Hello,

We are a start-up that sells site inspection to building contractors. We need a tracked inspection robot with a pan-tilt zoom camera on top, which patrols a site by day and night and sends back pictures. Two contractors will use the first units this spring, and we expect to change details after that. Plan for 40 a year.

It has to pass a 900 mm doorway, be no longer than 1,300 mm, and stay under 1,400 mm high at any camera angle. Our van ramp sets the mass at 130 kg. It drives at 0.9 m/s or more, climbs and holds on 30 degree ramps, takes 150 mm kerbs, and straddles rubble 100 mm high. The lens must see over a 1 m barrier. The camera pans without end at 80 degrees a second and tilts from straight down to straight up at 60. Leave 1 kg for another sensor on the camera's front. Rain and mud must not blind it.

Our chargers and safety file cover 48 V and 1,400 W of sustained draw. A charge should last four hours, and one person should be able to change the battery without opening the electronics.

People work around it. It must stop when either end touches someone, have a stop button, and keep the finger gap of ISO 13854 above the tracks. Somebody will lean on the camera, so allow 200 N sideways at its height. A dead robot must be freed and towed out. Protection is IP54.

Our builder has a general machine and sheet-metal shop with welding, sawing and printers. Its suppliers do castings, forgings, extrusions, mouldings, stampings, gears, springs, rubber, coatings and circuit boards.

Regards

---

**What the ramp asks of the tracks**

The brief allows 130 kg. Two geared motors (14 kg), a battery (15 kg) and two rubber tracks (12 kg) already take 41 kg before any structure, so I size the loads at 150 kg.

A 30 degree ramp pulls back with 150 × 9.81 × 0.5 = 736 N, or 368 N a track. My sprocket has 9 teeth at 60 mm pitch, a pitch radius of 86 mm, so holding takes 32 N·m a side. With 110 N assumed for drag in tracks and mud, climbing takes 36 N·m.

A 600 W motor at 3,000 rpm gives 1.9 N·m. Through 25:1 at 90% that is 43 N·m at 120 rpm, and I rate it at 40. The speed is 2 rev/s × 540 mm = 1.08 m/s. The spring brake on the motor holds 1.6 × 25 = 40 N·m.

A straight unit along each sprocket's axis would be the simplest. The hull is 454 mm wide inside, so each side has 227 mm. Motor, brake and encoder take 195 mm of that, which leaves 32 mm for a gearbox. I therefore use right-angle gearboxes, with the motors lying fore and aft.

At the 80 N·m peak, a track pulls its sprocket with 80 / 0.086 = 930 N, 105 mm outside the hull wall. I keep that off the gearbox's own bearings, so each 25 mm shaft runs in two 6205 bearings in its own flanged housing. The outer bearing sees 930 × 95.5 / 51 = 1.7 kN, before track tension. The remaining 98 N·m of bending would flex the hull walls, so a folded tie joins the two gearboxes across the hull.

**Wheels without springs**

Sprung arms would ride more softly, but they add a pivot and a seal at every road wheel. At about 1 m/s I accept unsprung axles and put the camera on four rubber mounts instead. Each track has four road wheels and three rollers, in pairs that guide the lugs between them. The axles pass through two 5 mm aluminium plates. The last road wheel slides in forks, 10 mm forward for fitting the track and 15 mm back for tension.

Two 25 mm S355 bars run right through the hull and carry both track frames. With the robot's whole weight on one bar end, at the track's centre, the stress is 1,470 × 105 / 1,534 = 101 MPa.

The sprocket sits high at the front, out of the mud. The hull's chin is raked, so a 150 mm kerb meets the tracks about 75 mm before it reaches the hull.

**A hull that opens at the rear and on top**

The hull is laser-cut, folded and welded steel. The battery lies low at the rear on two rails, behind a door with eight screws. The door also carries the rear bumper and the clamps that hold the battery. An electronics tray inside the hull would bury the motors, so only the motor driver, contactor and precharge relay stand on the hull's floor. The other boxes stand on the hull's lid, with the fuses under a deck hatch. The lid lifts off with them.

The white body is a separate sheet shell, held to two of the three deck frames by four screws. Its skirt clears the tread by 30 mm over the sprocket, and each track runs 30 mm from the hull's wall. The 25 mm of ISO 13854 alone would leave nothing in hand for the welds, or for the 3 mm that a track can wander. Tracks 8 mm further in would have only 22 mm beside the wall.

**Getting the lens over the barrier**

A telescopic mast would be lower on the road, but it needs a drive, seals and a moving cable. The height limit allows a fixed pedestal, so I fold one from 2 mm sheet, 323 mm high. That puts the tilt axis at 1,130 mm.

A 200 N push up there puts 200 × 0.58 = 116 N·m into the deck. The 1.5 mm deck sheet can't take that at four screws, so two aluminium channels under it spread the pull to the body's sides.

A dome camera looks through a curved window, which rain and mud cover and which is hard to wipe. I put the camera and an infrared lamp in separate pods on either side of a turning housing. The camera's window is flat and has a wiper.

Pan and tilt each have the same drive: a NEMA 17 stepper and a 50:1 worm. A belt would need a brake. This worm's lead angle is 4.1 degrees, below the 4.9 degree friction angle at a coefficient of 0.085, so it holds by itself at rest. Driving shakes it, which can lower the friction, so holding with the motors off is to be tested.

- **Pan.** I estimate 0.09 kg·m² with the extra sensor. Reaching 80 degrees a second in 0.25 s takes 0.5 N·m plus seal friction. The drive gives 0.085 × 50 × 0.45 = 1.9 N·m.
- **Tilt.** The camera's front is 88 mm ahead of the axis. The extra sensor is screwed on above the window. With its centre 30 mm further out and 50 mm up, its kilogram takes up to 9.81 × 0.128 = 1.3 N·m. The drive gives 0.13 × 50 × 0.45 = 2.9 N·m.
- **Wiper.** A 52 mm blade pressed at 12 N/m drags with about 0.6 N at 45 mm, or 0.03 N·m. Its gear motor gives 0.2 N·m.

Power and Ethernet rise inside the pedestal, pass two glands and a 12-way slip ring, and reach the pods through the hollow tilt shaft. Slack loops in the housing take up the tilt.

**Forty a year, with changes to come**

Most pieces are laser-cut and folded sheet, sawn stock, or turned and milled, so a change is a new file or program. The head's foot and the two housing halves are hollow and curved. I sand cast them in A356, with draft, and machine the bearing seats. The pods are sawn from one extruded section. They use only 80 × 0.158 = 12.6 m a year, so one extrusion run will last for years and that shape is hard to change. The wiper arm and blade holder are printed in PA12.

Assembly starts with the welded hull, then the drives and the tie. The track frames go on next, and each track slides on before its outer wheels. The wired lid, the body with its pedestal and the bench-built head follow. The battery goes in last, so nothing is live before that.

**Stopping**

The stop button orders a 2 m/s² stop, which takes 0.54 s from full speed. At 0.6 s the contactor opens and the brakes fall. Rubber safety edges front and rear each stop only their own direction, so the robot can back off. An edge has 9 mm of travel. At 0.2 m/s the robot runs 4 mm in 20 ms and brakes in 3 mm at 6.7 m/s², which takes 43 N·m a side, within the motors' peak. So it keeps to that speed in reverse and near obstacles.

**Check against the brief**

- Doorway: met, 820 mm wide.
- Length: met, 1,140 mm over both safety edges.
- Height: met, 1,210 mm with the camera level and 1,259 mm as the sunshield swings past its highest point.
- Mass: missed. My tally is about 149 kg, still to be weighed. The steel hull and body, about 41 kg, and the pedestal's 7 kg must go to aluminium a third thicker, which saves 48 × 0.54 = 26 kg but needs the cross bars bolted in and the walls' strength worked out. That leaves about 123 kg before the other changes add their parts, so it has to be weighed again.
- Speed: met, 1.08 m/s.
- 30 degree ramp: holding is met in torque, 40 N·m against 32. Climbing takes 36 of the rated 40 N·m with an assumed drag, so it is to be tested, as are grip and tipping.
- 150 mm kerb: to be tested.
- Rubble: met, 125 mm under the drain valves and 135 mm under the floor.
- View over the barrier: met, lens axis at 1,130 mm.
- Pan and tilt: range met, with stop pins just past 95 degrees. Speeds and the 1 kg are met in torque on level ground; panning on a ramp is to be tested. Two blind M4 holes in the camera's bezel, above the wiper's sweep, take the extra sensor. The daylight sensor lies between them, so the extra sensor's bracket must leave it open to the light.
- Clear view in rain and mud: the wiper is to be tested.
- Night pictures, and sending them back: not shown. The 12 W infrared lamp's reach has to be tested with the camera, also with mud on the lamp's window, which has no wiper, and so has the radio link on a site.
- 48 V: met in rating, by the battery, driver and motors. The battery charges at 54.6 V, so the buyer must be asked whether the chargers end there.
- 1,400 W: about 1,340 W on the steepest ramp, assuming 85% motor efficiency. To be tested.
- Four hours: 1,440 Wh allows 360 W on average. Level driving should take about 300 W. To be tested.
- Battery change: met. The battery weighs 15 kg and comes out through its own door, while the lid and hatch stay shut.
- Stop on touch: missed at the corners. The edges are 630 mm wide, so the outer 95 mm of each track is uncovered. Elsewhere, stopping within the edge's travel from 0.2 m/s on the level is to be tested. Down a 30 degree ramp, stopping in the 5 mm left takes a grip of (4 + 4.9) / 8.5 = 1.05, which tracks on wet ground don't have, so a lower speed must be worked out. At full speed the robot runs 22 mm in the same 20 ms, so the edge is too short if the sensors miss someone: a safety-rated scanner must set the slow speed. Both rails and edges must reach across the tracks, on mounts worked out for the longer overhang. The rear edge stands only 39 mm behind the tread, which would roll onto a shoe before the edge met the leg, so it must also move 150 mm back, for a length of 1,290 mm, and be tried with a work boot.
- Stop button: met, though there is only one, at the rear.
- Finger gap: met, 30 mm over the sprocket and beside the hull's wall, or 27 mm beside the wall when the track wanders by its lugs' 3 mm of play.
- 200 N at the camera: missed at both worms. The deck channels reach about 130 MPa, which they bear, as 6061-T6 yields at 240 MPa. The rubber mounts and the deck frames, which are soft fore and aft, are to be tested. A push on one pod twists the pan wheel with 200 × 0.128 = 26 N·m. That puts 26 / 0.025 = 1,040 N of thrust on the worm's 625 bearing, whose static rating is below 700 N, so it would fail. With the camera looking up, a push on the end of its sunshield, 111 mm above the axis, puts 200 × 0.111 / 0.025 = 890 N on the tilt worm's. Both wheels need a clutch that slips at about 4 N·m, with the zeros sensed on the spindle and the tilt shaft.
- Recovery: one handle lifts both brakes, and there are two tow eyes. Their sideways pull is to be tested.
- IP54: to be tested.

**Too heavy for the ramp, blind at the corners**

The model that follows has none of the changes asked for above. All of them must be in it, and the open tests passed, before a robot goes to a contractor. Whether that can be done by spring isn't shown, and needs a dated plan with the suppliers' delivery times.

design.py (build123d, millimetres) builds the pieces and their assembly, and ends with product, the parts list, where each made piece names the folder of its shop programs. Its other words: bodies: what moves as one, the first standing still; joins: how the copies of a body hold; joints: a tree, each at 0 in the pose drawn; couples: gears, screws, belts and cables; rolls: how it runs on the floor; cables: drawn only; order: each copy with the way it comes from, and how far; show: about six seconds of the product at work; along: threaded on before the wire is fixed; yearly: how many are made in a year; spec: the ratings, loads, sizes and flows of such a product; drives: what moves each axis; tools: tool points with their payload. Part 1 of 5:

FILE: design.py
"""Tracked site inspection robot with a pan-tilt camera. The front is toward -y, the robot's left toward +x."""

import functools
import math

from build123d import *


# ---------------------------------------------------------------- running gear
TRACK_X, TRACK_W, TRACK_LINKS = 335, 150, 37  # rubber track 150 x 60 x 37; its cord runs 2221 round the wheels
CARCASS, TREAD = 8, 12
LUG_W, LUG_H, LUG_BASE, LUG_TOP = 80, 14, 22, 12  # drive lugs, guided between the paired wheels
SPROCKET_AT, SPROCKET_R, SPROCKET_W, SPROCKET_TEETH = (138, 254), 82, 30, 9
SPROCKET_PCD, SPROCKET_SCREWS = 84, 6
ROAD_D, ROLLER_D, WHEEL_W = 125, 90, 28
ROAD_Z = TREAD + CARCASS + ROAD_D / 2
ROAD_FIRST, ROAD_PITCH = 243, 234
ROAD_AT = [(ROAD_FIRST + k * ROAD_PITCH, ROAD_Z) for k in range(4)]
APPROACH_AT, CARRIER_AT, REAR_AT = (148, 147), (476, 255), (875, 187)
AXLES = [*ROAD_AT, APPROACH_AT, CARRIER_AT, REAR_AT]
IDLER = len(ROAD_AT) - 1  # the track turns 132 degrees round the last road wheel, which tensions it
TENSION_AT, TENSION_FORWARD, TENSION_BACK = ROAD_AT[IDLER], 10, 15  # its travel gives 16 and takes up 25 mm of track
FORK_END, FORK_JAW = TENSION_AT[0] + TENSION_BACK + 6, 14  # both jaws outreach that travel
WHEEL_BOSS_D, WHEEL_LAND, WHEEL_BOSS, WHEEL_RIM, WHEEL_DISH, WHEEL_WEB, WHEEL_HUB_D = 20, 1, 8, 4, 2.5, 4, 31
WHEEL_L = WHEEL_BOSS + WHEEL_W
WHEEL_BORE, WHEEL_FLOOR, WHEEL_CUP_D = 23, 27, 22
WHEEL_WINDOWS = {ROAD_D: (6, 28, 78), ROLLER_D: (6, 16, 56)}  # count, diameter, pitch circle
PLATE_T, PLATE_GAP, PLATE_LOBE = 5, 60, 24
PLATE_TOP = [(690, 228), (520, 257), (430, 262), (206, 298)]  # each upper run may sag 19 before its lugs meet this edge
FRAME_HALF = PLATE_GAP / 2 + PLATE_T
PLATE_WINDOWS = [[(268, 204), (332, 194), (332, 250), (268, 260)], [(358, 188), (422, 178), (422, 234), (358, 244)], [(448, 174), (500, 166), (500, 218), (448, 226)],
                 [(364, 94), (392, 94), (392, 160), (364, 160)], [(276, 108), (308, 108), (308, 158), (276, 158)], [(632, 166), (666, 166), (666, 198), (632, 198)]]
REAR_WINDOW = [(765, 168), (840, 168), (840, 195), (765, 195)]
HUB_D, HUB_SPIGOT, HUB_BORE, HUB_WAIST, HUB_LIP = 43, 38, 26, (34, 38), 6  # the lip overlaps the wheel's boss, 0.5 clear, and keeps mud off the bearing's seal
TENSION_HUB_D, TENSION_PLAY, HUB_SPOT, HUB_SPOT_D = 56, 0.3, 25.5, 20
AXLE_D, AXLE_COLLAR, AXLE_STUB = 15, 19, 22  # for two 6002 bearings
WHEEL_BEARING, DRIVE_BEARING, HEAD_BEARING, WORM_BEARING = (15, 32, 9), (25, 52, 15), (25, 37, 7), (5, 16, 5)  # 6002, 6205, 6805, 625
CROSS_AT, CROSS_D, CROSS_HOLE = [(229, 171), (712, 187)], 25, 25.3
CROSS_HALF = TRACK_X + FRAME_HALF - 1  # each bar runs through both plates of each track frame
CROSS_WASHER_D, CROSS_WASHER_T = 36, 10
SPACER_D, SPACER_WALL = 32, 3
STAY_AT, STAY_D = [(520, 105), (852, 152), (912, 126)], 16  # behind the wheels
BLOCK_FRONT, BLOCK_BACK, BLOCK_H, ROD_L = 20, 62, 40, 215  # tension block and its M10 rod
ROD_SPAN, ROD_ANGLE = math.dist(CROSS_AT[1], TENSION_AT), math.degrees(math.atan2(TENSION_AT[1] - CROSS_AT[1][1], TENSION_AT[0] - CROSS_AT[1][0]))  # in line with the track's pull

# ---------------------------------------------------------------- hull
HULL_HALF, HULL_T, HULL_BEND, HULL_SIDE_BEND = 230, 3, 3, 5
HULL_IN = HULL_HALF - HULL_T
HULL_FRONT, HULL_REAR, HULL_LOW = 22, 1020, 135
TRACK_GAP = 30  # over the tread at the sprocket, for a finger or a stone (ISO 13854)
HULL_TOP = SPROCKET_AT[1] + SPROCKET_R + CARCASS + TREAD + TRACK_GAP
HULL_KNEE, HULL_RAKE = 225, 153  # the chin lies behind the tracks, which meet a 150 mm kerb first
HULL_FLANGE, HULL_SCREW_X = 40, 205
HULL_FLOOR = HULL_LOW + HULL_T
SOCKET_X, SOCKET_W, SOCKET_H, SOCKET_WALL, SOCKET_Z, SOCKET_NOSE = 83, 40, 50, 2, 306, -31
BRACKET_T, BRACKET_LOW, BRACKET_BOLT_Y, BRACKET_BOLT_Z = 3, 229, -12, (316, 268.5)
BRACKET_SCREW_Z = (300, 243)
BRACKET_W = SOCKET_W + 1  # inside: room for the coats, which the bolts close
RAIL_L, RAIL_H, RAIL_D, RAIL_WALL, RAIL_SLOT, EDGE_D = 630, 25, 25, 3, 12, 42
RAIL_BOX, RAIL_LIP, RAIL_ACCESS = 17, 2, 10.5  # a closed chamber behind the edge's track bears 1.3 kN on the rail's end
RAIL_FRONT, RAIL_Z, RAIL_REAR_Z = -32, BRACKET_BOLT_Z[1], 238
RAIL_SCREW_PITCH = 22
RAIL_SCREWS = [s * SOCKET_X + d * RAIL_SCREW_PITCH / 2 for s in (-1, 1) for d in (-1, 1)]
BATTERY, BATTERY_Y, BATTERY_Z, BATTERY_PLAY = (370, 210, 160), 880, 166, 2  # it slides out on two rails, through the door in the hull's rear
BATTERY_PLUG, BATTERY_PLUG_AT, BATTERY_STRAP_Z = (40, 26, 25), (145, 120), 30
PAD, PAD_T, PAD_SQUEEZED, PAD_REACH = (50, 36), 6, 4, 22
BULKHEAD_T, BULKHEAD_FLANGE, BULKHEAD_PAD_X, CLAMP_T, CLAMP_KNEE, CLAMP_FOOT, BATTERY_RAIL = 2, (140, 46), 40, 3, 260, 226, (25, 2)
BULKHEAD_Y, CLAMP_Y = (BATTERY_Y + s * (BATTERY[1] / 2 + PAD_SQUEEZED) for s in (-1, 1))
BULKHEAD_TOP = BATTERY_Z + BATTERY[2] + PAD_SQUEEZED
DOOR_WAY, DOOR_RIM, DOOR_T, DOOR_SEAL, DOOR_SEAL_SQUEEZED = (BATTERY[0] + 2 * BATTERY_PLAY, 170), 22, 3, 2, 1.3  # closed-cell foam
DOOR_Y, DOOR_Z = HULL_REAR + DOOR_SEAL_SQUEEZED, BATTERY_Z + DOOR_WAY[1] / 2
DOOR_SCREWS = [(k * (DOOR_WAY[0] + DOOR_RIM) / 6, s * (DOOR_WAY[1] + DOOR_RIM) / 2) for k in (-3, -1, 1, 3) for s in (-1, 1)]
DRAIN_Y, DRAIN_HOLE = (215, 900), 8
TOW_EYE_AT, RELEASE_AT = (985, 335), (915, 343)  # in the hull's sides, under the tail
HULL_UNITS = {"Motor driver": ((0, 365), (190, 130, 50)), "Contactor": ((-90, 600), (70, 55, 75)), "Precharge relay": ((60, 640), (70, 45, 30))}  # place, size
EDGE_LEAD_X, EDGE_LEAD_HOLE, EDGE_GRIP = -30, 13, 0.2  # each safety edge's lead leaves through the back of its rail
EDGE_LEADS = [((EDGE_LEAD_X, HULL_FRONT, RAIL_Z), (0, -1, 0)), ((EDGE_LEAD_X, DOOR_Y + DOOR_T, RAIL_REAR_Z), (0, 1, 0))]
HULL_SEAL, HULL_SEAL_SQUEEZE = (5, 12), 1.5

# ---------------------------------------------------------------- track drive
HOUSING_D, HOUSING_L, HOUSING_FLANGE, HOUSING_FLANGE_T, HOUSING_PCD, HOUSING_SPIGOT, HOUSING_SPIGOT_L = 66, 77, 118, 8, 100, 64, 6
DRIVE_SEATS = (2, 53)  # the two 6205 bearings, from the hull's outer face
DRIVE_SEAL = (30, 47, 7)
SHAFT_D, SHAFT_COLLAR, SHAFT_FROM, SHAFT_TO = 25, 32, -50, 119
DRIVE_KEY, DRIVE_KEY_AT, DRIVE_KEY_DEEP = (8, 7, 32), (-30, 100), 4  # DIN 6885 A
HUB_FROM, HUB_FLANGE, HUB_FLANGE_T, HUB_BOSS = 80, 102, 10, 42
GEARBOX, GEARBOX_L, MOTOR_X, MOTOR = 90, 165, 120, 80
MOTOR_STACK = (65, 190, 235, 260)  # motor face, brake, encoder, end: from the sprocket's axis
DRIVE_RATIO = 25
GEARBOX_FEET, GEARBOX_TAP, TIE_T, TIE_FLANGE = (52, 60), 14, 3, 30  # four M8 holes in the gearbox's top and bottom
BRAKE_LEVER = 85  # the hand release, from the motor's axis

# ---------------------------------------------------------------- body
SKIN, SKIN_BEND = 1.5, 2
BODY_LOW, DECK_Z, NOSE_Z, TAIL_Z = 367, 555, 492, 475
NOSE_HALF, WAIST_HALF, TAIL_HALF = 280, 320, 262
WAIST_Y, HIP_Y, TAIL_Y = 470, 920, 1030
DECK_FRONT, DECK_REAR = 63, 886
CORNER, CORNER_Y = 24, 91  # the bevel between the front slope and each side
ARCH = [(45, BODY_LOW), (95, HULL_TOP), (165, HULL_TOP), (350, BODY_LOW)]  # the skirt keeps the same gap to the tread
FRAME_Y, FRAME_T, FRAME_FLANGE, FRAME_HALF_TOP, DECK_SCREW_X = (249, 491, 841), 3, 38, 280, 269
FRAME_WINDOWS, FRAME_WINDOW = (-140, 0, 140), (112, 104)
LID_T, LID_GAP, LID_SEAL, LID_SEAL_SQUEEZED, RIM_W = 2.5, 3, (12, 7), 4.5, 16  # the body's rim stands on a sponge round the lid
LID_TOP = HULL_TOP + LID_T
LID_SCREW_Y = [60, *(y + FRAME_FLANGE + 2 for y in FRAME_Y), 985]
LID_HOLES, LID_HOLE_D = [(-150, 432), (150, 432), (40, 690), (EDGE_LEAD_X, 990)], 30
LID_UNITS = {"Computer": ((-112, 645), (180, 130, 55)), "Router": ((-165, 800), (110, 85, 28)), "Safety relay": ((160, 620), (145, 45, 60)), "Inertial sensor": ((32, 600), (45, 45, 20)),
             "Main fuse": ((0, 785), (150, 45, 30)),
             "Converter 24 V": ((-90, 365), (140, 90, 38)), "Converter 12 V": ((90, 365), (110, 75, 32))}  # place, size
UNITS = {**HULL_UNITS, **LID_UNITS}
SOCKETS = {"Motor driver": 8, "Precharge relay": 3, "Computer": 7, "Router": 6, "Safety relay": 11, "Inertial sensor": 1, "Converter 24 V": 4, "Converter 12 V": 3}
STUD_X, SOCKET_DEEP, FUSE_WELL, FUSE_STUDS = 13, 3, 10, [21 * k for k in range(-3, 4)]
EAR, EAR_T, EAR_HOLE_IN, UNIT_STUD_L = 14, 2, 8, 12  # each unit has two mounting ears, on M4 studs that lie flush in the sheet
CONTROL_BOARD, CONTROL_HOLES, CONTROL_AT, CONTROL_LIFT = (110, 80), (100, 70), (134, 720), 10
BOARD_T, BOARD_CORNER, BOARD_HOLE = 1.6, 3, 3.2
CONTROL_PLUGS = {**{name: (15 * k - 37.5, -33) for k, name in enumerate(("right sonar", "right light", "right brake", "left brake", "left light", "left sonar"))},
                 "beacon": (-38, 33), "host": (-23, 33), "head": (-4, 33), "safety": (15, 33), "supply": (34, 33)}
HATCH, HATCH_Y, HATCH_T, HATCH_RIM, HATCH_SEAL, HATCH_SEAL_SQUEEZED = (328, 300), 700, 1.5, 32, 2, 1.3  # closed-cell foam
HATCH_SCREWS = [*((x, HATCH_Y + s * 133) for x in (-147, -49, 49, 147) for s in (-1, 1)), (-147, HATCH_Y), (147, HATCH_Y)]
PANEL_HOLE, PANEL_KEY = 22.3, (3.2, 24.1)  # with the key notch of IEC 60947-5-1 for the knobs that are turned
SONAR_X, SONAR_Z, EYE_Z, EYE_D, EYE_SCREW_X = 254, 410, 440, 34, 26
EYE_FLANGE, EYE_GASKET, EYE_GASKET_SQUEEZED = (68, 46), 1, 0.8
START_UP = 52  # up the front slope
TAIL_DOWN, TAIL_FITTINGS = 45, {"Stop button": -250, "Isolator": -37, "Charging socket": 93}  # down the rear slope, and across
WHIP_X = 134
PORTS, PORT_X, PORT_PITCH, PORT_DOWN, PORT_HOLE = 4, -8, 21, 30, 12  # a row of capped ports beside the isolator
LAMP, LAMP_X, LAMP_FACE, LAMP_SCREW_Y, LAMP_LIFT = (154, 30, 36), 187, 56, 98, 3
BEACON_AT, BEACON_D, BEACON_BASE, BEACON_H, BEACON_PCD = (-250, 757), 95, 62, 170, 70
BEACON_LEAD_AT, BEACON_RING, BEACON_GROOVE = (-241, 676), (78, 2), (2.7, 1.5)  # an O-ring round its screws, squeezed 25%

# ---------------------------------------------------------------- pedestal and head mount
PAN_Y = 370
PEDESTAL_FOOT, PEDESTAL_TOP, PEDESTAL_Z, PEDESTAL_T, PEDESTAL_BEND, PEDESTAL_PLATE = 282, 166, 878, 2, 6, 6
PEDESTAL_SCREWS = [(s * 123, t * 65) for s in (-1, 1) for t in (-1, 1)]
PEDESTAL_RING, DECK_HOLE = 28, 40
BEAM, BEAM_L = (40, 20, 3), 570  # two channels under the deck spread the pedestal's pull over its width
COLLAR, COLLAR_H, COLLAR_WALL, COLLAR_VENT_D, COLLAR_VENT_Z = 150, 30, 4, 4.5, 13
COLLAR_VENTS = {"side": (-25, 0, 25), "end": (-26, 26)}
COLLAR_DRAIN_X, COLLAR_DRAIN_Z = 55, 3.5  # at the rear
MOUNT, MOUNT_R, LOWER_T, UPPER_T, MOUNT_HOLE, MOUNT_SCREW_PITCH = 186, 18, 6, 5, 112, 118
DAMPER_D, DAMPER_H, DAMPER_PITCH = 25, 25, 148
GLAND_AT, CAP_GLAND_AT = (-14, 38), (0, -15)
LOWER_Z = PEDESTAL_Z + COLLAR_H
FOOT_Z = LOWER_Z + LOWER_T + DAMPER_H + UPPER_T

# ---------------------------------------------------------------- head
PAN_ANGLE, TILT_Z = 15, 1130
DRAFT = math.tan(math.radians(1.2))
FOOT_D, FOOT_H, FOOT_WALL, FOOT_DECK, FOOT_FLANGE = 176, 78, 4.5, 6, 7
FOOT_RING, FOOT_GROOVE = (175, 2.5), (3.3, 1.9)  # O-ring, and its groove's width and depth: 24% squeeze, 78% fill
FOOT_PAD_Y, PLUG_Z, PLUG_PITCH, ANTENNA_X, ANTENNA_Z = 90, 46, 23, 25, 21
PAN_WHEEL_Z, PAN_SEATS, PAN_SEAL_Z, PAN_RECESS = 30, (42, 60), 67, (66, 4)  # over the foot's underside
PAN_SEAL, TILT_SEAL = (30, 47, 7), (25, 40, 7)
SPINDLE_D, SPINDLE_BORE, SPINDLE_FROM, SPINDLE_FLANGE, SPINDLE_FLANGE_T, SPINDLE_PILOT, SPINDLE_PCD = 25, 13, 20, 62, 6, 30, 46
SLIP_PCD, SPINDLE_SCREW_STEP = 19, 55
SEAM, SEAM_GASKET, SEAM_SPACER = 1.2, 1.5, (4.3, 7)  # the seam screws draw the shells onto four spacers
TRUNK_D, TRUNK_H, BARREL_D, BARREL_END_D, BARREL_L, SHELL, SHELL_FLOOR = 155, 105, 160, 132, 79.5, 5, 9
SHELL_TOP_SCREW = (74, 44)  # radius, degrees from upright
SHELL_LOW_SCREW = (72.6, -66)
SHELL_LAND, SHELL_DOWEL_Y = 10, 52
DOWEL_SLOT = (5, 4)  # the right half takes one dowel in a hole and the other in a slot
TILT_WHEEL_X, TILT_SEAT, TILT_SEAL_X, TILT_RECESS, TILT_SHAFT_HALF, TILT_COLLAR = 24, 59, 69.5, (64, 2.5), 95, 29
TILT_WIRE_X = -22
MODULE, WHEEL_TEETH, WORM_PD, GEAR_W, BACKLASH = 1, 50, 14, 12, 0.04  # one worm set for pan and tilt
LEAD_ANGLE = math.degrees(math.asin(MODULE / WORM_PD))
WORM_LEAD = math.pi * MODULE / math.cos(math.radians(LEAD_ANGLE))
WHEEL_PD = WHEEL_TEETH * MODULE / math.cos(math.radians(LEAD_ANGLE))
WORM_X = (WHEEL_PD + WORM_PD) / 2
WORM_THREAD, WORM_NECK, WORM_HUB, WORM_HUB_D, WORM_SET_Z = 8, 11, (13, 22), 13, 16  # along the worm, from the wheel's centre
HEAD_KEY, HEAD_KEY_DEEP = (4, 4, 10), 2.5
MAGNET, MAGNET_R, MAGNET_STEP = (3, 2), 20.5, 93  # north pole out at the zero, south poles just past the ends of the tilt
STEPPER, STEPPER_L, STEPPER_PITCH, STEPPER_PILOT, STEPPER_FACE = 42.3, 34, 31, 22, 27  # NEMA 17
CRADLE_X, CRADLE_Z, CRADLE_TOP, CRADLE_PLATE = (13.5, 55), (-21, 27), 7, 4
CRADLE_WALL_X, CRADLE_WALL_Y, CRADLE_BACK_X, WORM_SEAT_Y = (21, 43), (-28, -17), 28, -19
# The cradle swings about a countersunk screw. An eccentric on its second screw sets the mesh to 0.1 degrees of play, over 0.5 mm either way, and is then clamped
CRADLE_PIVOT, CRADLE_SET, ECCENTRIC_D, ECCENTRIC_THROW, ECCENTRIC_H = (47, 14), (47, -8), 7.1, 0.8, 6
CRADLE_SCREWS, STAY_SCREWS, SENSOR_STAY_T, STAY_EYE = [CRADLE_PIVOT, CRADLE_SET], [(25.5, -22.5), (38.5, -22.5)], 3, 12
AXIS_BOARD, AXIS_HOLES = (44, 54), (36, 46)
AXIS_PLUGS = {"in": (-6.6, 23.5), "on": (6.6, 23.5), "spare": (18.5, 12), "motor": (18.5, -8), "hall": (7, -23.5), "lamp": (-2.5, -23.5), "wiper": (-10, -23.5)}
PAN_BOARD_AT, TILT_BOARD_AT = (-51, 0, 56), (50, 0, -60)
POD_X, POD_W, POD_H, POD_SIDE, POD_L, POD_WALL, POD_SIDE_WALL = 128, 90, 118, 28, 158, 3, 5
POD_SCREWS = [(s * 38, t * 26) for s in (-1, 1) for t in (-1, 1)]
POD_GASKET, POD_GASKET_SQUEEZED, BEZEL_T, CAP_T = 1, 0.8, 8, 5
FLANGE_D, FLANGE_T, FLANGE_HUB_D, FLANGE_HUB, FLANGE_WAY, FLANGE_PCD, FLANGE_SET_Z = 60, 5, 38, 13.5, 21, 49, 8
DOG_D, DOG_L, DOG_DEEP, DOG_SCREW_L = 3.5, 2.5, 2, 8  # two opposed dog-point screws, ISO 4028 M5, pin each flange to the shaft
STOP_R, STOP_ANGLE, STOP_PIN, STOP_GROOVE = 42, 95, (5, 10), (6, 2.5)  # a pin in each pod ends the tilt in a groove of its shell
GLASS_T, LENS_GLASS, LAMP_GLASS, GLASS_LEDGE = 3, 54, (66, 90), 2.5
CELL_AT, SLED_SCREWS, SLED_T = (0, 41), [(-13, 43), (13, 43)], 2.5
ZOOM = (50, 60, 90)  # 30 x zoom block
ZOOM_SCREWS, ARRAY_SCREW = (25, 70), 50
WIPER_AT, WIPER_PARK, WIPER_SWEEP = (13, -44), 160, 90
WIPER_L, BLADE_L = 45, 52  # to the blade's pivot; the blade spans the whole window
WIPER_STOP, WIPER_STOP_AT, WIPER_STOP_DEEP = (3, 14), (12, 6.5), 5  # a pin at each end of the sweep
ZOOM_SOCKETS = {"network": (12, -12), "power": (-12, -12), "cell": (0, 15)}  # in the block's back
SHIELD_L, SHIELD_T, SHIELD_GAP, SHIELD_LOW, SHIELD_CREASE, SHIELD_R, SHIELD_ARC, SHIELD_SCREW_Y = 222, 1.5, 10, -41, (25, 20), 54, 112, 59

# Every screw without a lock nut goes in with medium threadlocker, which also seals its hole. The drive housings, the spindle's flange and the tilt flanges
# are bedded in anaerobic flange sealant. Seam and pod gaskets are of 40 Shore A.
PRESS, SHAFT_PRESS = 0.02, 0.01  # N7 seats for outer rings in aluminium, m5 seats for inner rings
HEAD_SEAT = HEAD_BEARING[1] - PRESS
STOP_PIN_SEAT, WIPER_STOP_SEAT = STOP_PIN[0] - PRESS, WIPER_STOP[0] - PRESS  # undersize dowel reamers: only the fit holds the m6 stop pins
COARSE = {2.5: 0.45, 3: 0.5, 4: 0.7, 5: 0.8, 6: 1, 8: 1.25, 10: 1.5, 12: 1.75}
CLEAR = {2.5: 2.9, 3: 3.4, 4: 4.5, 5: 5.5, 6: 6.6, 8: 9, 10: 11, 12: 13.5}
CLINCH = {4: (5.4, 7.9, 2), 5: (6.4, 8.7, 2), 6: (8.7, 11, 4)}  # hole, body, height
UP, DOWN = (Align.CENTER, Align.CENTER, Align.MIN), (Align.CENTER, Align.CENTER, Align.MAX)
CUT = Mode.SUBTRACT


# ================================================================ features
def polar(r, degrees, about=(0, 0)):
    return about[0] + r * math.cos(math.radians(degrees)), about[1] + r * math.sin(math.radians(degrees))


def ring_of(pcd, count, start=0):
    return [polar(pcd / 2, start + k * 360 / count) for k in range(count)]


def corners(w, h=None, about=(0, 0)):
    return [(about[0] + s * w / 2, about[1] + t * (h or w) / 2) for s in (-1, 1) for t in (-1, 1)]


def facing(at, z, x=None):
    """A place whose z axis points along z."""
    return Plane(at, x_dir=x or ((0, 1, 0) if abs(z[0]) > 0.9 else (1, 0, 0)), z_dir=z).location


def outline(points, radius=0, plane=Plane.XY):
    with BuildSketch(plane) as sketch:
        Polygon(*points, align=None)
        if radius:
            fillet(sketch.vertices(), radius)
    return sketch.sketch


def stepped(start, *rows, edge=0.5, inside=False):
    """(radius, z) along a turned face; a row is (diameter, z where it ends). Every exposed corner has its lead-in, but for holes of 10 and less."""
    points, way = [], -1 if inside else 1
    for k, (d, end) in enumerate(rows):
        r = d / 2
        for z, other, along in ((start, k - 1, 1), (end, k + 1, -1)):
            exposed = r > 5 * inside and (not 0 <= other < len(rows) or (rows[other][0] > 0 and way * (r - rows[other][0] / 2) > 2 * edge))
            points += [(r - way * edge, z), (r, z + along * edge)][::along] if exposed and edge else [(r, z)]
        start = end
    return points


def turned(outside, bore=None):
    revolve(outline(outside + (bore or [(0, outside[0][1]), (0, outside[-1][1])])[::-1], plane=Plane.XZ), Axis.Z)


def hole(d, depth):
    Cylinder(d / 2, depth, align=DOWN, mode=CUT)


def post(d, height):
    Cylinder(d / 2, height, align=UP)


def tapped(size, depth):
    """A blind thread, drilled three pitches deeper."""
    hole(size, depth)
    hole(size - COARSE[size], depth + 3 * COARSE[size])


def countersunk(size, depth):
    hole(CLEAR[size], depth)
    Cone(0, 1.12 * size, 1.12 * size, align=DOWN, mode=CUT)


def drafted(d, height, slope=0.04):
    """A cast boss that stands on its root and is d across at its tip."""
    Cone(d / 2 + slope * height, d / 2, height, align=UP)


def folded(facets, t, r):
    """Sheet metal through flat facets, bent at radius r where two share an edge. The metal lies on the side from which the first runs anticlockwise."""
    facets = [[Vector(p) for p in f] for f in facets]
    sides = lambda f: list(zip(f, f[1:] + f[:1]))
    same = lambda e, g: (e[0] - g[0]).length + (e[1] - g[1]).length < 1e-4
    folds = []
    for j in range(1, len(facets)):
        i, edge = next((i, e) for i in range(j) for e in sides(facets[i]) for g in sides(facets[j]) if same(e, g) or same(e, g[::-1]))
        if any(same(edge, g) for g in sides(facets[j])):
            facets[j].reverse()
        folds.append((i, j, *edge))
    normals = [sum((a.cross(b) for a, b in sides(f)), Vector()).normalized() for f in facets]
    flats, bends = [Face(Wire.make_polygon(f)) for f in facets], []
    for i, j, a, b in folds:
        along = (b - a).normalized()
        inward = {i: normals[i].cross(along), j: along.cross(normals[j])}
        angle, outward = normals[i].get_angle(normals[j]), normals[i].dot(inward[j]) < 0
        back = (r if outward else r + t) * math.tan(math.radians(angle / 2))
        spans = []
        for k in (i, j):
            flats[k] = flats[k].split(Plane(a + inward[k] * back, z_dir=inward[k]), keep=Keep.TOP)
            spans.append(sorted((Vector(v) - a).dot(along) for v in flats[k].vertices() if abs((Vector(v) - a).dot(inward[k]) - back) < 1e-3))
        p, q = (a + inward[i] * back + along * s for s in (max(spans[0][0], spans[1][0]), min(spans[0][-1], spans[1][-1])))
        section = Face(Wire.make_polygon([p, q, q + normals[i] * t, p + normals[i] * t]))
        bends.append(Solid.revolve(section, angle, Axis(p + normals[i] * (-r if outward else r + t), normals[i].cross(normals[j]))))
    add([Solid.extrude(f, n * t) for f, n in zip(flats, normals)] + bends)


def tangents(circles):
    """The outward direction, in degrees, of each straight run of a band round (y, z, radius) circles."""
    runs = []
    for a, b in zip(circles, circles[1:] + circles[:1]):
        runs.append(math.degrees(math.atan2(b[1] - a[1], b[0] - a[0]) - math.acos((a[2] - b[2]) / math.dist(a[:2], b[:2]))))
    return [(runs[k - 1], (runs[k] - runs[k - 1]) % 360) for k in range(len(circles))]


# ================================================================ running gear
LOOP = [(*SPROCKET_AT, SPROCKET_R), (*APPROACH_AT, ROLLER_D / 2), (*ROAD_AT[0], ROAD_D / 2), (*ROAD_AT[-1], ROAD_D / 2), (*REAR_AT, ROLLER_D / 2), (*CARRIER_AT, ROLLER_D / 2)]
FIRST_LUG = tangents(LOOP)[0][0] + 10


def track_line(offset):
    arcs = [[polar(r + offset, start + wrap * f, (y, z)) for f in (0, 0.5, 1)] for (y, z, r), (start, wrap) in zip(LOOP, tangents(LOOP))]
    return Wire([e for a, b in zip(arcs, arcs[1:] + arcs[:1]) for e in (Edge.make_three_point_arc(*a), Edge.make_line(a[2], b[0]))])


def make_track():
    """Across the track along z, about its middle."""
    half, cord = TRACK_W / 2, track_line(CARCASS / 2)
    first = math.radians(10) * (SPROCKET_R + CARCASS / 2) / cord.length

    def stations(shift):
        spots = [(first + (k + shift) / TRACK_LINKS) % 1 for k in range(TRACK_LINKS)]
        return [Plane(cord @ u, x_dir=cord % u, z_dir=(cord % u).cross(Vector(0, 0, 1))) for u in spots]

    crown = CARCASS / 2 + TREAD
    with BuildPart() as bar:
        extrude(outline([(-half, 0), (half, 0), (half, crown - 8), (half - 25, crown), (25 - half, crown), (-half, crown - 8)], plane=Plane.YZ), 5, both=True)
        Box(26, 34, crown - 2, align=UP)
        with Locations((-9, 0, crown - 2), (9, 0, crown - 2)):
            Box(2.5, 34, 2.5, align=DOWN, mode=CUT)  # sipes
        extrude(outline([(-LUG_BASE / 2, 0), (-LUG_BASE / 2, -CARCASS / 2), (-LUG_TOP / 2, -CARCASS / 2 - LUG_H), (LUG_TOP / 2, -CARCASS / 2 - LUG_H), (LUG_BASE / 2, -CARCASS / 2), (LUG_BASE / 2, 0)], plane=Plane.XZ), LUG_W / 2, both=True)
    with BuildPart() as block:
        Box(10, 32, crown - 3, align=UP)
    with BuildPart() as track:
        extrude(Face(track_line(CARCASS), [track_line(0)]), half, both=True)
        add([at * bar.part for at in stations(0)] + [at.location * Pos(0, s * 50) * Rot(0, 0, s * 40) * block.part for at in stations(0.5) for s in (-1, 1)])
    return track.part


def wheel_profile(d):
    return (stepped(0, (WHEEL_BOSS_D, WHEEL_LAND), (WHEEL_HUB_D, WHEEL_BOSS), (d, WHEEL_L), edge=0.6),
            stepped(0, (AXLE_D, WHEEL_BORE), (CLEAR[8], WHEEL_FLOOR), (WHEEL_CUP_D, WHEEL_L - WHEEL_DISH), (d - 2 * WHEEL_RIM, WHEEL_L), inside=True))


def wheel(d):
    count, window, pcd = WHEEL_WINDOWS[d]
    with BuildPart() as part:
        turned(*wheel_profile(d))
        with BuildSketch(Plane.XY.offset(WHEEL_BOSS)):  # hollow from behind
            Circle(d / 2 - WHEEL_RIM)
            Circle(WHEEL_HUB_D / 2, mode=CUT)
        extrude(amount=WHEEL_W - WHEEL_DISH - WHEEL_WEB, mode=CUT)
        with Locations(*[(*p, WHEEL_L) for p in ring_of(pcd, count)]):
            hole(window, WHEEL_W)
    return part.part


def make_road_wheel():
    return wheel(ROAD_D)


def make_roller():
    return wheel(ROLLER_D)


HUB_SEAT, HUB_HALF = FRAME_HALF - WHEEL_BEARING[2], FRAME_HALF + HUB_LIP
HUB_NECK = (HUB_WAIST[0], -HUB_WAIST[1] / 2, HUB_WAIST[1] / 2)  # grit falls through between the hub and the sprocket's teeth


def hub_profile(d, width):
    return (stepped(-HUB_HALF, (HUB_SPIGOT - 0.2, -width / 2), (d, width / 2), (HUB_SPIGOT - 0.2, HUB_HALF)),
            stepped(-HUB_HALF, (WHEEL_BEARING[1] - PRESS, -HUB_SEAT), (HUB_BORE, HUB_SEAT), (WHEEL_BEARING[1] - PRESS, HUB_HALF), inside=True))


WHEEL_HUB_PROFILE, TENSION_HUB_PROFILE = hub_profile(HUB_D, PLATE_GAP), hub_profile(TENSION_HUB_D, PLATE_GAP - TENSION_PLAY)


def make_wheel_hub():
    with BuildPart() as part:
        turned(*WHEEL_HUB_PROFILE)
        outer_groove(*HUB_NECK)
    return part.part


def make_tension_hub():
    with BuildPart() as part:
        turned(*TENSION_HUB_PROFILE)
        with Locations(facing((-TENSION_HUB_D / 2, 0, 0), (-1, 0, 0))):
            hole(HUB_SPOT_D, TENSION_HUB_D / 2 - HUB_SPOT)  # spot face for the lock nut
            hole(10, TENSION_HUB_D / 2)  # M10 for the tension rod
    return part.part


AXLE_HALF, AXLE_TAP = FRAME_HALF + AXLE_STUB, 15
AXLE_PROFILE = stepped(-AXLE_HALF, (AXLE_D - 0.03, -FRAME_HALF), (AXLE_D + SHAFT_PRESS, -HUB_SEAT), (AXLE_COLLAR, HUB_SEAT), (AXLE_D + SHAFT_PRESS, FRAME_HALF), (AXLE_D - 0.03, AXLE_HALF))


def both_ends(half):
    return Locations(Pos(0, 0, half), Pos(0, 0, -half) * Rot(180, 0, 0))


def make_axle():
    with BuildPart() as part:
        turned(AXLE_PROFILE)
        with both_ends(AXLE_HALF):
            tapped(8, AXLE_TAP)
    return part.part


def make_side_plate():
    """In the robot's y and z."""
    low, slot = ROAD_Z - 10, HUB_SPIGOT / 2
    lobe = lambda at, *angles: [polar(PLATE_LOBE, a, at) for a in angles]
    jaw = ROAD_Z - slot - FORK_JAW
    edge = [(206, 240), *lobe(APPROACH_AT, 130, 230), *lobe(ROAD_AT[0], 230), (ROAD_AT[0][0], low), (ROAD_AT[2][0] + PLATE_LOBE, low), (760, 126), (810, 124), (838, 108), (885, 108),
            (905, jaw), (FORK_END, jaw), (FORK_END, ROAD_Z + slot + 9), *lobe(REAR_AT, 42, 90), *PLATE_TOP[:2], *lobe(CARRIER_AT, 50, 130), *PLATE_TOP[2:]]
    with BuildPart() as part:
        with BuildSketch():
            add(outline(edge, 4))
            with Locations(*AXLES[:IDLER], *AXLES[IDLER + 1:]):
                Circle(PLATE_LOBE + 1)
                Circle(slot, mode=CUT)
            with Locations((TENSION_AT[0] - TENSION_FORWARD - slot, ROAD_Z)):  # the fork for the tension hub
                SlotOverall(3 * HUB_SPIGOT, HUB_SPIGOT, align=(Align.MIN, Align.CENTER), mode=CUT)
            for window in PLATE_WINDOWS:
                add(outline(window, 3), mode=CUT)
            add(outline(REAR_WINDOW, 8), mode=CUT)
            with Locations(*CROSS_AT):
                Circle(CROSS_HOLE / 2, mode=CUT)
            with Locations(*STAY_AT):
                Circle(CLEAR[8] / 2, mode=CUT)
        extrude(amount=PLATE_T)
    return part.part


CROSS_TAP, STAY_TAP = 24, 14


def make_cross_bar():
    with BuildPart() as part:
        Cylinder(CROSS_D / 2, 2 * CROSS_HALF)
        with both_ends(CROSS_HALF):
            tapped(12, CROSS_TAP)
    return part.part


def make_cross_washer():
    """Thick enough to carry the bolt's pull across the end of the bar, onto the plate."""
    with BuildPart() as part:
        with BuildSketch():
            Circle(CROSS_WASHER_D / 2)
            Circle(CLEAR[12] / 2, mode=CUT)
        extrude(amount=CROSS_WASHER_T)
    return part.part


STAY_PROFILE = stepped(-PLATE_GAP / 2, (STAY_D, PLATE_GAP / 2))
FRAME_SPACER_L = TRACK_X - FRAME_HALF - HULL_HALF


def make_plate_stay():
    with BuildPart() as part:
        turned(STAY_PROFILE)
        with both_ends(PLATE_GAP / 2):
            tapped(8, STAY_TAP)
    return part.part


def spacer(length):
    with BuildPart() as part:
        Cylinder(SPACER_D / 2, length)
        Cylinder(SPACER_D / 2 - SPACER_WALL, length, mode=CUT)
    return part.part


def make_plate_spacer():
    return spacer(PLATE_GAP)


def make_frame_spacer():
    """On the cross bar, between the hull and the inner plate."""
    return spacer(FRAME_SPACER_L)


BLOCK_EYE, BLOCK_BORE, ROD_WAY = 25.5, 45, 10.5


def make_tension_block():
    """On the rear cross bar, where it swivels once the cross bolt is slackened; the tension rod slides in it and its nuts bear on the rear face."""
    with BuildPart() as part:
        with Locations((-BLOCK_FRONT, 0)):
            Box(BLOCK_FRONT + BLOCK_BACK, BLOCK_H, PLATE_GAP, align=(Align.MIN, Align.CENTER, Align.CENTER))
        Cylinder(BLOCK_EYE / 2, PLATE_GAP, mode=CUT)
        with Locations(facing((BLOCK_BACK, 0, 0), (1, 0, 0))):
            hole(ROD_WAY, BLOCK_BORE)
    return part.part


def sprocket_outline():
    """A pocket for each lug, with 1.5 mm of play."""
    root, flank = SPROCKET_R - LUG_H - 1.5, (LUG_BASE - LUG_TOP) / 2 / LUG_H
    with BuildSketch() as sketch:
        Circle(SPROCKET_R)
        with PolarLocations(0, SPROCKET_TEETH):
            add(outline([(root, -LUG_TOP / 2 - 1.5), (root + 30, -LUG_TOP / 2 - 1.5 - 30 * flank), (root + 30, LUG_TOP / 2 + 1.5 + 30 * flank), (root, LUG_TOP / 2 + 1.5)]), mode=CUT)
        fillet([v for v in sketch.vertices() if Vector(v).length < root + 2], 5.5)
        fillet([v for v in sketch.vertices() if Vector(v).length > SPROCKET_R - 0.1 and abs(v.Y) > 1e-3], 3)
    return sketch.sketch


def make_sprocket():
    with BuildPart() as part:
        extrude(sprocket_outline(), SPROCKET_W)
        with Locations((0, 0, SPROCKET_W)):
            hole(HUB_BOSS, SPROCKET_W)
            with Locations(*ring_of(SPROCKET_PCD, SPROCKET_SCREWS)):
                hole(CLEAR[8], SPROCKET_W)
    return part.part


# ================================================================ track drive; z runs outward from the hull's outer face
HUB_TO = HUB_FROM + HUB_FLANGE_T + SPROCKET_W
DRIVE_SEAT_END = DRIVE_SEATS[1] + DRIVE_BEARING[2]
SPROCKET_HUB_PROFILE = (stepped(HUB_FROM, (HUB_FLANGE, HUB_FROM + HUB_FLANGE_T), (HUB_BOSS - 0.1, HUB_TO)), stepped(HUB_FROM, (SHAFT_D, HUB_TO), inside=True))
HOUSING_PROFILE = (stepped(-HOUSING_SPIGOT_L, (HOUSING_SPIGOT - 0.06, 0), (HOUSING_FLANGE, HOUSING_FLANGE_T), (HOUSING_D, HOUSING_L)),
                   stepped(-HOUSING_SPIGOT_L, (DRIVE_BEARING[1] - PRESS, DRIVE_SEAT_END), (DRIVE_SEAL[1], HOUSING_L), inside=True))
HOUSING_GROOVE = (55, DRIVE_SEATS[0] - 2.15, DRIVE_SEATS[0])  # DIN 472 52 x 2
SHAFT_PROFILE = stepped(SHAFT_FROM, (SHAFT_D - 0.03, DRIVE_SEATS[0]), (SHAFT_D + SHAFT_PRESS, DRIVE_SEATS[0] + DRIVE_BEARING[2]), (SHAFT_COLLAR, DRIVE_SEATS[1]),
                        (SHAFT_D + SHAFT_PRESS, DRIVE_SEAT_END), (SHAFT_D - 0.03, SHAFT_TO))
SHAFT_TAP = 20
SEAL_SLEEVE_PROFILE = (stepped(DRIVE_SEAT_END, (DRIVE_SEAL[0], HUB_FROM)), stepped(DRIVE_SEAT_END, (SHAFT_D, HUB_FROM), edge=0.3, inside=True))


def keyway_top(key, deep, bore):
    return bore / 2 + key[1] - deep + 0.3


def hub_keyway(key, deep, bore, start, end):
    with Locations((0, 0, start)):
        Box(keyway_top(key, deep, bore), key[0], end - start, align=(Align.MIN, Align.CENTER, Align.MIN), mode=CUT)


def shaft_keyway(key, deep, d, z):
    extrude(slot_face(key[2], key[0], Plane((d / 2 - deep, 0, z), x_dir=(0, 0, 1), z_dir=(1, 0, 0))), deep + 1, mode=CUT)


def slot_face(length, width, plane=Plane.XY, turn=0):
    with BuildSketch(plane) as sketch:
        SlotOverall(length, width, rotation=turn)
    return sketch.sketch


def make_sprocket_hub():
    with BuildPart() as part:
        turned(*SPROCKET_HUB_PROFILE)
        hub_keyway(DRIVE_KEY, DRIVE_KEY_DEEP, SHAFT_D, HUB_FROM, HUB_TO)
        with Locations(*[(*p, HUB_FROM + HUB_FLANGE_T) for p in ring_of(SPROCKET_PCD, SPROCKET_SCREWS)]):
            hole(8, HUB_FLANGE_T)
    return part.part


def make_drive_housing():
    with BuildPart() as part:
        turned(*HOUSING_PROFILE)
        with Locations((0, 0, HOUSING_GROOVE[2])):
            hole(HOUSING_GROOVE[0], HOUSING_GROOVE[2] - HOUSING_GROOVE[1])
        with Locations(*[(*p, HOUSING_FLANGE_T) for p in ring_of(HOUSING_PCD, 4, 45)]):
            hole(CLEAR[8], HOUSING_FLANGE_T)
    return part.part


def make_drive_shaft():
    with BuildPart() as part:
        turned(SHAFT_PROFILE)
        with Locations((0, 0, SHAFT_TO)):
            tapped(8, SHAFT_TAP)
        for z in DRIVE_KEY_AT:
            shaft_keyway(DRIVE_KEY, DRIVE_KEY_DEEP, SHAFT_D, z)
    return part.part


def make_seal_sleeve():
    with BuildPart() as part:
        turned(*SEAL_SLEEVE_PROFILE)
    return part.part


END_PLATE_T = 4


def make_sprocket_plate():
    """Spreads the screws' load over the sprocket, and holds the hub on its shaft."""
    with BuildPart() as part:
        with BuildSketch():
            Circle(HUB_FLANGE / 2 + 2)
            with Locations((0, 0), *ring_of(SPROCKET_PCD, SPROCKET_SCREWS)):
                Circle(CLEAR[8] / 2, mode=CUT)
        extrude(amount=END_PLATE_T)
    return part.part


# The geared motor is one bought unit: z runs outward from its mounting face, x along the motor.
def along_motor(x):
    return Locations(facing((x, 0, -MOTOR_X), (1, 0, 0)))


GEARBOX_HOLES = [facing((x, s * GEARBOX / 2, z), (0, s, 0)) for s in (-1, 1) for x, z in corners(*GEARBOX_FEET, (0, -MOTOR_X))]


def make_gearbox():
    with BuildPart() as part:
        with BuildSketch():
            RectangleRounded(GEARBOX, GEARBOX, 8)
        extrude(amount=-20)
        Cylinder(GEARBOX / 2 - 3, MOTOR_X, align=DOWN)
        with BuildSketch(Plane.XY.offset(-GEARBOX_L)):
            RectangleRounded(GEARBOX, GEARBOX, 8)
        extrude(amount=GEARBOX)
        with along_motor(0):
            post(70, MOTOR_STACK[0])
        with along_motor(MOTOR_STACK[0] - 10):
            Box(MOTOR, MOTOR, 10, align=UP)
        with along_motor(MOTOR_STACK[0]):
            hole(20.2, MOTOR_STACK[0])
        hole(HOUSING_SPIGOT, HOUSING_SPIGOT_L - HULL_T + 1)
        hole(40.2, MOTOR_X + 20.1)
        with Locations((0, 0, -59.9)):
            hole(70.2, 10.2)
        with Locations(*ring_of(HOUSING_PCD, 4, 45)):
            hole(8, 18)
        with Locations(*GEARBOX_HOLES):
            hole(8, GEARBOX_TAP)
    return part.part


TIE_SCREWS = [p for s in (-1, 1) for p in corners(*GEARBOX_FEET[::-1], (s * (HULL_IN - MOTOR_X), 0))]


def make_gearbox_tie():
    """Joins the two gearboxes into one beam across the hull, so that the tracks' pull doesn't bend its sides."""
    x, y = HULL_IN - MOTOR_X + GEARBOX / 2, GEARBOX / 2
    line = [(y, TIE_FLANGE), (y, 0), (-y, 0), (-y, TIE_FLANGE)]
    with BuildPart() as part:
        folded([[(x, *a), (-x, *a), (-x, *b), (x, *b)] for a, b in zip(line, line[1:])], TIE_T, TIE_T)
        with Locations(*[(*p, TIE_T) for p in TIE_SCREWS]):
            hole(CLEAR[8], TIE_T)
    return part.part


def make_gearbox_output():
    with BuildPart() as part:
        turned(stepped(-MOTOR_X - 20, (40, -70), (70, -60), (40, -4)), stepped(-MOTOR_X - 20, (0, SHAFT_FROM), (SHAFT_D, -4), inside=True))
        hub_keyway(DRIVE_KEY, DRIVE_KEY_DEEP, SHAFT_D, SHAFT_FROM, -4)
    return part.part


def make_drive_motor():
    length = MOTOR_STACK[1] - MOTOR_STACK[0]
    with BuildPart() as part:
        with BuildSketch():
            Rectangle(MOTOR, MOTOR)
            Circle(49, mode=Mode.INTERSECT)
        extrude(amount=length)
        with Locations((0, 0, length)):
            hole(20.2, length)
        with Locations((0, 0, length - 15)):
            hole(44, length - 30)
    return part.part


def make_motor_rotor():
    with BuildPart() as part:
        turned(stepped(21, (20, MOTOR_STACK[0] + 15.1), (43, MOTOR_STACK[1] - 15.1), (20, MOTOR_STACK[1]), (12, MOTOR_STACK[3] - 6)))
    return part.part


def make_motor_brake():
    with BuildPart() as part:
        turned(stepped(0, (78, 30), (72, 33), (78, MOTOR_STACK[2] - MOTOR_STACK[1]), edge=1), stepped(0, (12.2, MOTOR_STACK[2] - MOTOR_STACK[1]), edge=0))
        with Locations((30, 0, 31), (30, 0, 41)):  # the release lever, and the abutment for its cable
            Box(BRAKE_LEVER - 30, 14, 4, align=(Align.MIN, Align.CENTER, Align.MIN))
    return part.part


def make_motor_encoder():
    length = MOTOR_STACK[3] - MOTOR_STACK[2]
    with BuildPart() as part:
        turned(stepped(0, (58, length), edge=2), stepped(0, (12.2, length - 5), (0, length), edge=0))
    return part.part


# ================================================================ hull
def hull_profile(inset):
    """(y, z) from the top of the front round the belly to the top of the rear, so far inside the outer face."""
    front, rear, low, rake = HULL_FRONT + inset, HULL_REAR - inset, HULL_LOW + inset, HULL_KNEE - HULL_LOW
    knee = HULL_KNEE + inset * math.tan(math.atan2(HULL_RAKE, rake) / 2)
    run = (knee - low) * HULL_RAKE / rake
    return [(front, HULL_TOP), (front, knee), (front + run, low), (rear, low), (rear, HULL_TOP)]


def unit_studs(at, size):
    """Four for the large units, two at opposite corners for the others."""
    return corners(size[0] + EAR, size[1] - 2 * EAR_HOLE_IN, at)[::1 if size[1] > 100 else 3]


def on_rear(y):
    """The middle of the battery's doorway; x runs to the robot's right, y up."""
    return Plane((0, y, DOOR_Z), x_dir=(-1, 0, 0), z_dir=(0, 1, 0))


def make_hull_pan():
    line = hull_profile(HULL_T)
    with BuildPart() as part:
        folded([[(-HULL_IN, *b), (HULL_IN, *b), (HULL_IN, *a), (-HULL_IN, *a)] for a, b in zip(line, line[1:])], HULL_T, HULL_BEND)
        with Locations(*[facing((s * SOCKET_X, HULL_FRONT, z), (0, -1, 0)) for s in (-1, 1) for z in BRACKET_SCREW_Z]):
            hole(CLINCH[6][0], HULL_T)
        with BuildSketch(on_rear(HULL_REAR)):
            RectangleRounded(*DOOR_WAY, 3)
            with Locations(*DOOR_SCREWS):
                Circle(CLINCH[5][0] / 2)
        extrude(amount=-HULL_T, mode=CUT)
        with Locations(*[(0, y, HULL_FLOOR) for y in DRAIN_Y]):
            hole(DRAIN_HOLE, HULL_T)
        with Locations(*[(*p, HULL_FLOOR) for at, size in HULL_UNITS.values() for p in unit_studs(at, size)]):
            hole(4, HULL_T)
        with Locations(facing(*EDGE_LEADS[0])):
            hole(8, HULL_T)
    return part.part


def hull_side(s):
    line, top = hull_profile(0), HULL_TOP - HULL_T
    a, b = HULL_FRONT + 2 * HULL_T, HULL_REAR - 2 * HULL_T
    wall = [(s * HULL_IN, y, z) for y, z in [(HULL_FRONT, top), *line[1:-1], (HULL_REAR, top), (b, top), (a, top)]]
    flange = [(s * x, y, top) for x, y in ((HULL_IN, a), (HULL_IN, b), (HULL_HALF - HULL_FLANGE, b), (HULL_HALF - HULL_FLANGE, a))]
    with BuildPart() as part:
        folded([wall[::s], flange], HULL_T, HULL_SIDE_BEND)
        with Locations(facing((s * HULL_HALF, *SPROCKET_AT), (s, 0, 0))):
            hole(HOUSING_SPIGOT + 0.2, HULL_T)
            with Locations(*ring_of(HOUSING_PCD, 4, 45)):
                hole(CLEAR[8], HULL_T)
        with Locations(*[facing((s * HULL_HALF, *p), (s, 0, 0)) for p in CROSS_AT]):
            hole(CROSS_D + 0.2, HULL_T)
        for at, d in [(TOW_EYE_AT, 10.5), (RELEASE_AT, 12.5)][:1 + (s > 0)]:
            with Locations(facing((s * HULL_HALF, *at), (s, 0, 0))):
                hole(d, HULL_T)
        with Locations(*[(s * HULL_SCREW_X, y, HULL_TOP) for y in LID_SCREW_Y]):
            hole(CLINCH[6][0], HULL_T)
    return part.part


def make_left_hull_side():
    return hull_side(1)


def make_right_hull_side():
    return hull_side(-1)

def make_bulkhead():
    """The battery's front lies against it and under its flange, toward +y."""
    top, half = BULKHEAD_TOP, BULKHEAD_FLANGE[0] / 2
    with BuildPart() as part:
        folded([[(HULL_IN, 0, HULL_FLOOR), (HULL_IN, 0, top), (half, 0, top), (-half, 0, top), (-HULL_IN, 0, top), (-HULL_IN, 0, HULL_FLOOR)],
                [(-half, 0, top), (half, 0, top), (half, BULKHEAD_FLANGE[1], top), (-half, BULKHEAD_FLANGE[1], top)]], BULKHEAD_T, BULKHEAD_T)
        with BuildSketch(Plane.XZ):
            with Locations((0, DOOR_Z)), GridLocations(4 * BULKHEAD_PAD_X, 1, 3, 1):
                RectangleRounded(90, 104, 15)
            with Locations((0, HULL_FLOOR)):
                Circle(15)  # lets water through to a drain
        extrude(amount=BULKHEAD_T, mode=CUT)
    return part.part


BATTERY_RAIL_L = HULL_REAR - HULL_T - BULKHEAD_Y


def make_battery_rail():
    leg, t = BATTERY_RAIL
    with BuildPart() as part:
        extrude(outline([(0, 0), (leg, 0), (leg, t), (t, t), (t, leg), (0, leg)]), BATTERY_RAIL_L / 2, both=True)
    return part.part


def door_face(way=False):
    with BuildSketch() as sketch:
        RectangleRounded(DOOR_WAY[0] + 2 * DOOR_RIM, DOOR_WAY[1] + 2 * DOOR_RIM, 10)
        if way:
            RectangleRounded(*DOOR_WAY, 3, mode=CUT)
        with Locations(*DOOR_SCREWS):
            Circle(CLEAR[5] / 2, mode=CUT)
    return sketch.sketch


def make_battery_door():
    """It carries the rear bumper and both battery clamps."""
    with BuildPart() as part:
        extrude(door_face(), DOOR_T)
        with Locations(*[(x, RAIL_REAR_Z - DOOR_Z, DOOR_T) for x in RAIL_SCREWS]):
            hole(CLEAR[5], DOOR_T)
        with Locations((-EDGE_LEAD_X, RAIL_REAR_Z - DOOR_Z, DOOR_T)):
            hole(8, DOOR_T)
    return part.part


def make_door_gasket():
    with BuildPart() as part:
        extrude(door_face(True), DOOR_SEAL)
    return part.part


def make_battery_clamp():
    """In the robot's y and z: from the door to the battery's back, and over its top."""
    w, face, top = PAD[0] / 2, CLAMP_Y + CLAMP_T, BULKHEAD_TOP + CLAMP_T
    line = [(DOOR_Y, CLAMP_FOOT), (DOOR_Y, CLAMP_KNEE), (face, CLAMP_KNEE), (face, top), (CLAMP_Y - BULKHEAD_FLANGE[1], top)]
    with BuildPart() as part:
        folded([[(-w, *a), (w, *a), (w, *b), (-w, *b)] for a, b in zip(line, line[1:])], CLAMP_T, CLAMP_T)
        with Locations(*[facing((s * RAIL_SCREW_PITCH / 2, DOOR_Y, RAIL_REAR_Z), (0, 1, 0)) for s in (-1, 1)]):
            hole(CLINCH[5][0], CLAMP_T)
    return part.part


def make_battery_pad():
    with BuildPart() as part:
        with BuildSketch():
            RectangleRounded(*PAD, 8)
        extrude(amount=PAD_T)
    return part.part


def make_battery():
    with BuildPart() as part:
        Box(*BATTERY, align=UP)
        fillet(part.edges().filter_by(Axis.Y), 8)
        with Locations((BATTERY_PLUG_AT[0], BATTERY[1] / 2, BATTERY_PLUG_AT[1])):
            Box(*BATTERY_PLUG, align=(Align.CENTER, Align.MIN, Align.MIN))  # keyed 75 A plug, mated last
        with BuildSketch(Plane.XY.offset(BATTERY_STRAP_Z)):  # the strap by which it is drawn out and carried
            with Locations((0, BATTERY[1] / 2)):
                RectangleRounded(104, 44, 12)
                RectangleRounded(100, 40, 10, mode=CUT)
        extrude(amount=20)
    return part.part


def make_drain_valve():
    """A duckbill that snaps into the floor; z points out."""
    with BuildPart() as part:
        turned(stepped(-HULL_T - 1, (DRAIN_HOLE + 2, -HULL_T), (DRAIN_HOLE, 0), (DRAIN_HOLE + 4, 2), (7, 5), edge=0), stepped(-HULL_T - 1, (5, 4), (0, 5), edge=0))
        extrude(outline(mirrored([(2.4, 5), (0.5, 10)]), plane=Plane.XZ), 2.4, both=True)
    return part.part


def make_tow_eye():
    """DIN 580 M10."""
    with BuildPart() as part:
        turned([(4.1, -17), (5, -16.1), (5, 0), (12.5, 0), (12.5, 3.6), (2.8, 8)])
        with Locations(Pos(0, 0, 22.5) * Rot(90, 0, 0)):
            Torus(17.5, 5)
    return part.part


def make_brake_release():
    """Pulled and given a quarter turn, it holds both brakes off through two Bowden cables; its switch then keeps the contactor open."""
    with BuildPart() as part:
        turned(stepped(-30, (10, -15), (12, 0), (20, 5), (8, 25), edge=0.4))
        with Locations(Pos(0, 0, 28) * Rot(0, 90, 0)):
            Cylinder(7, 56)
    return part.part
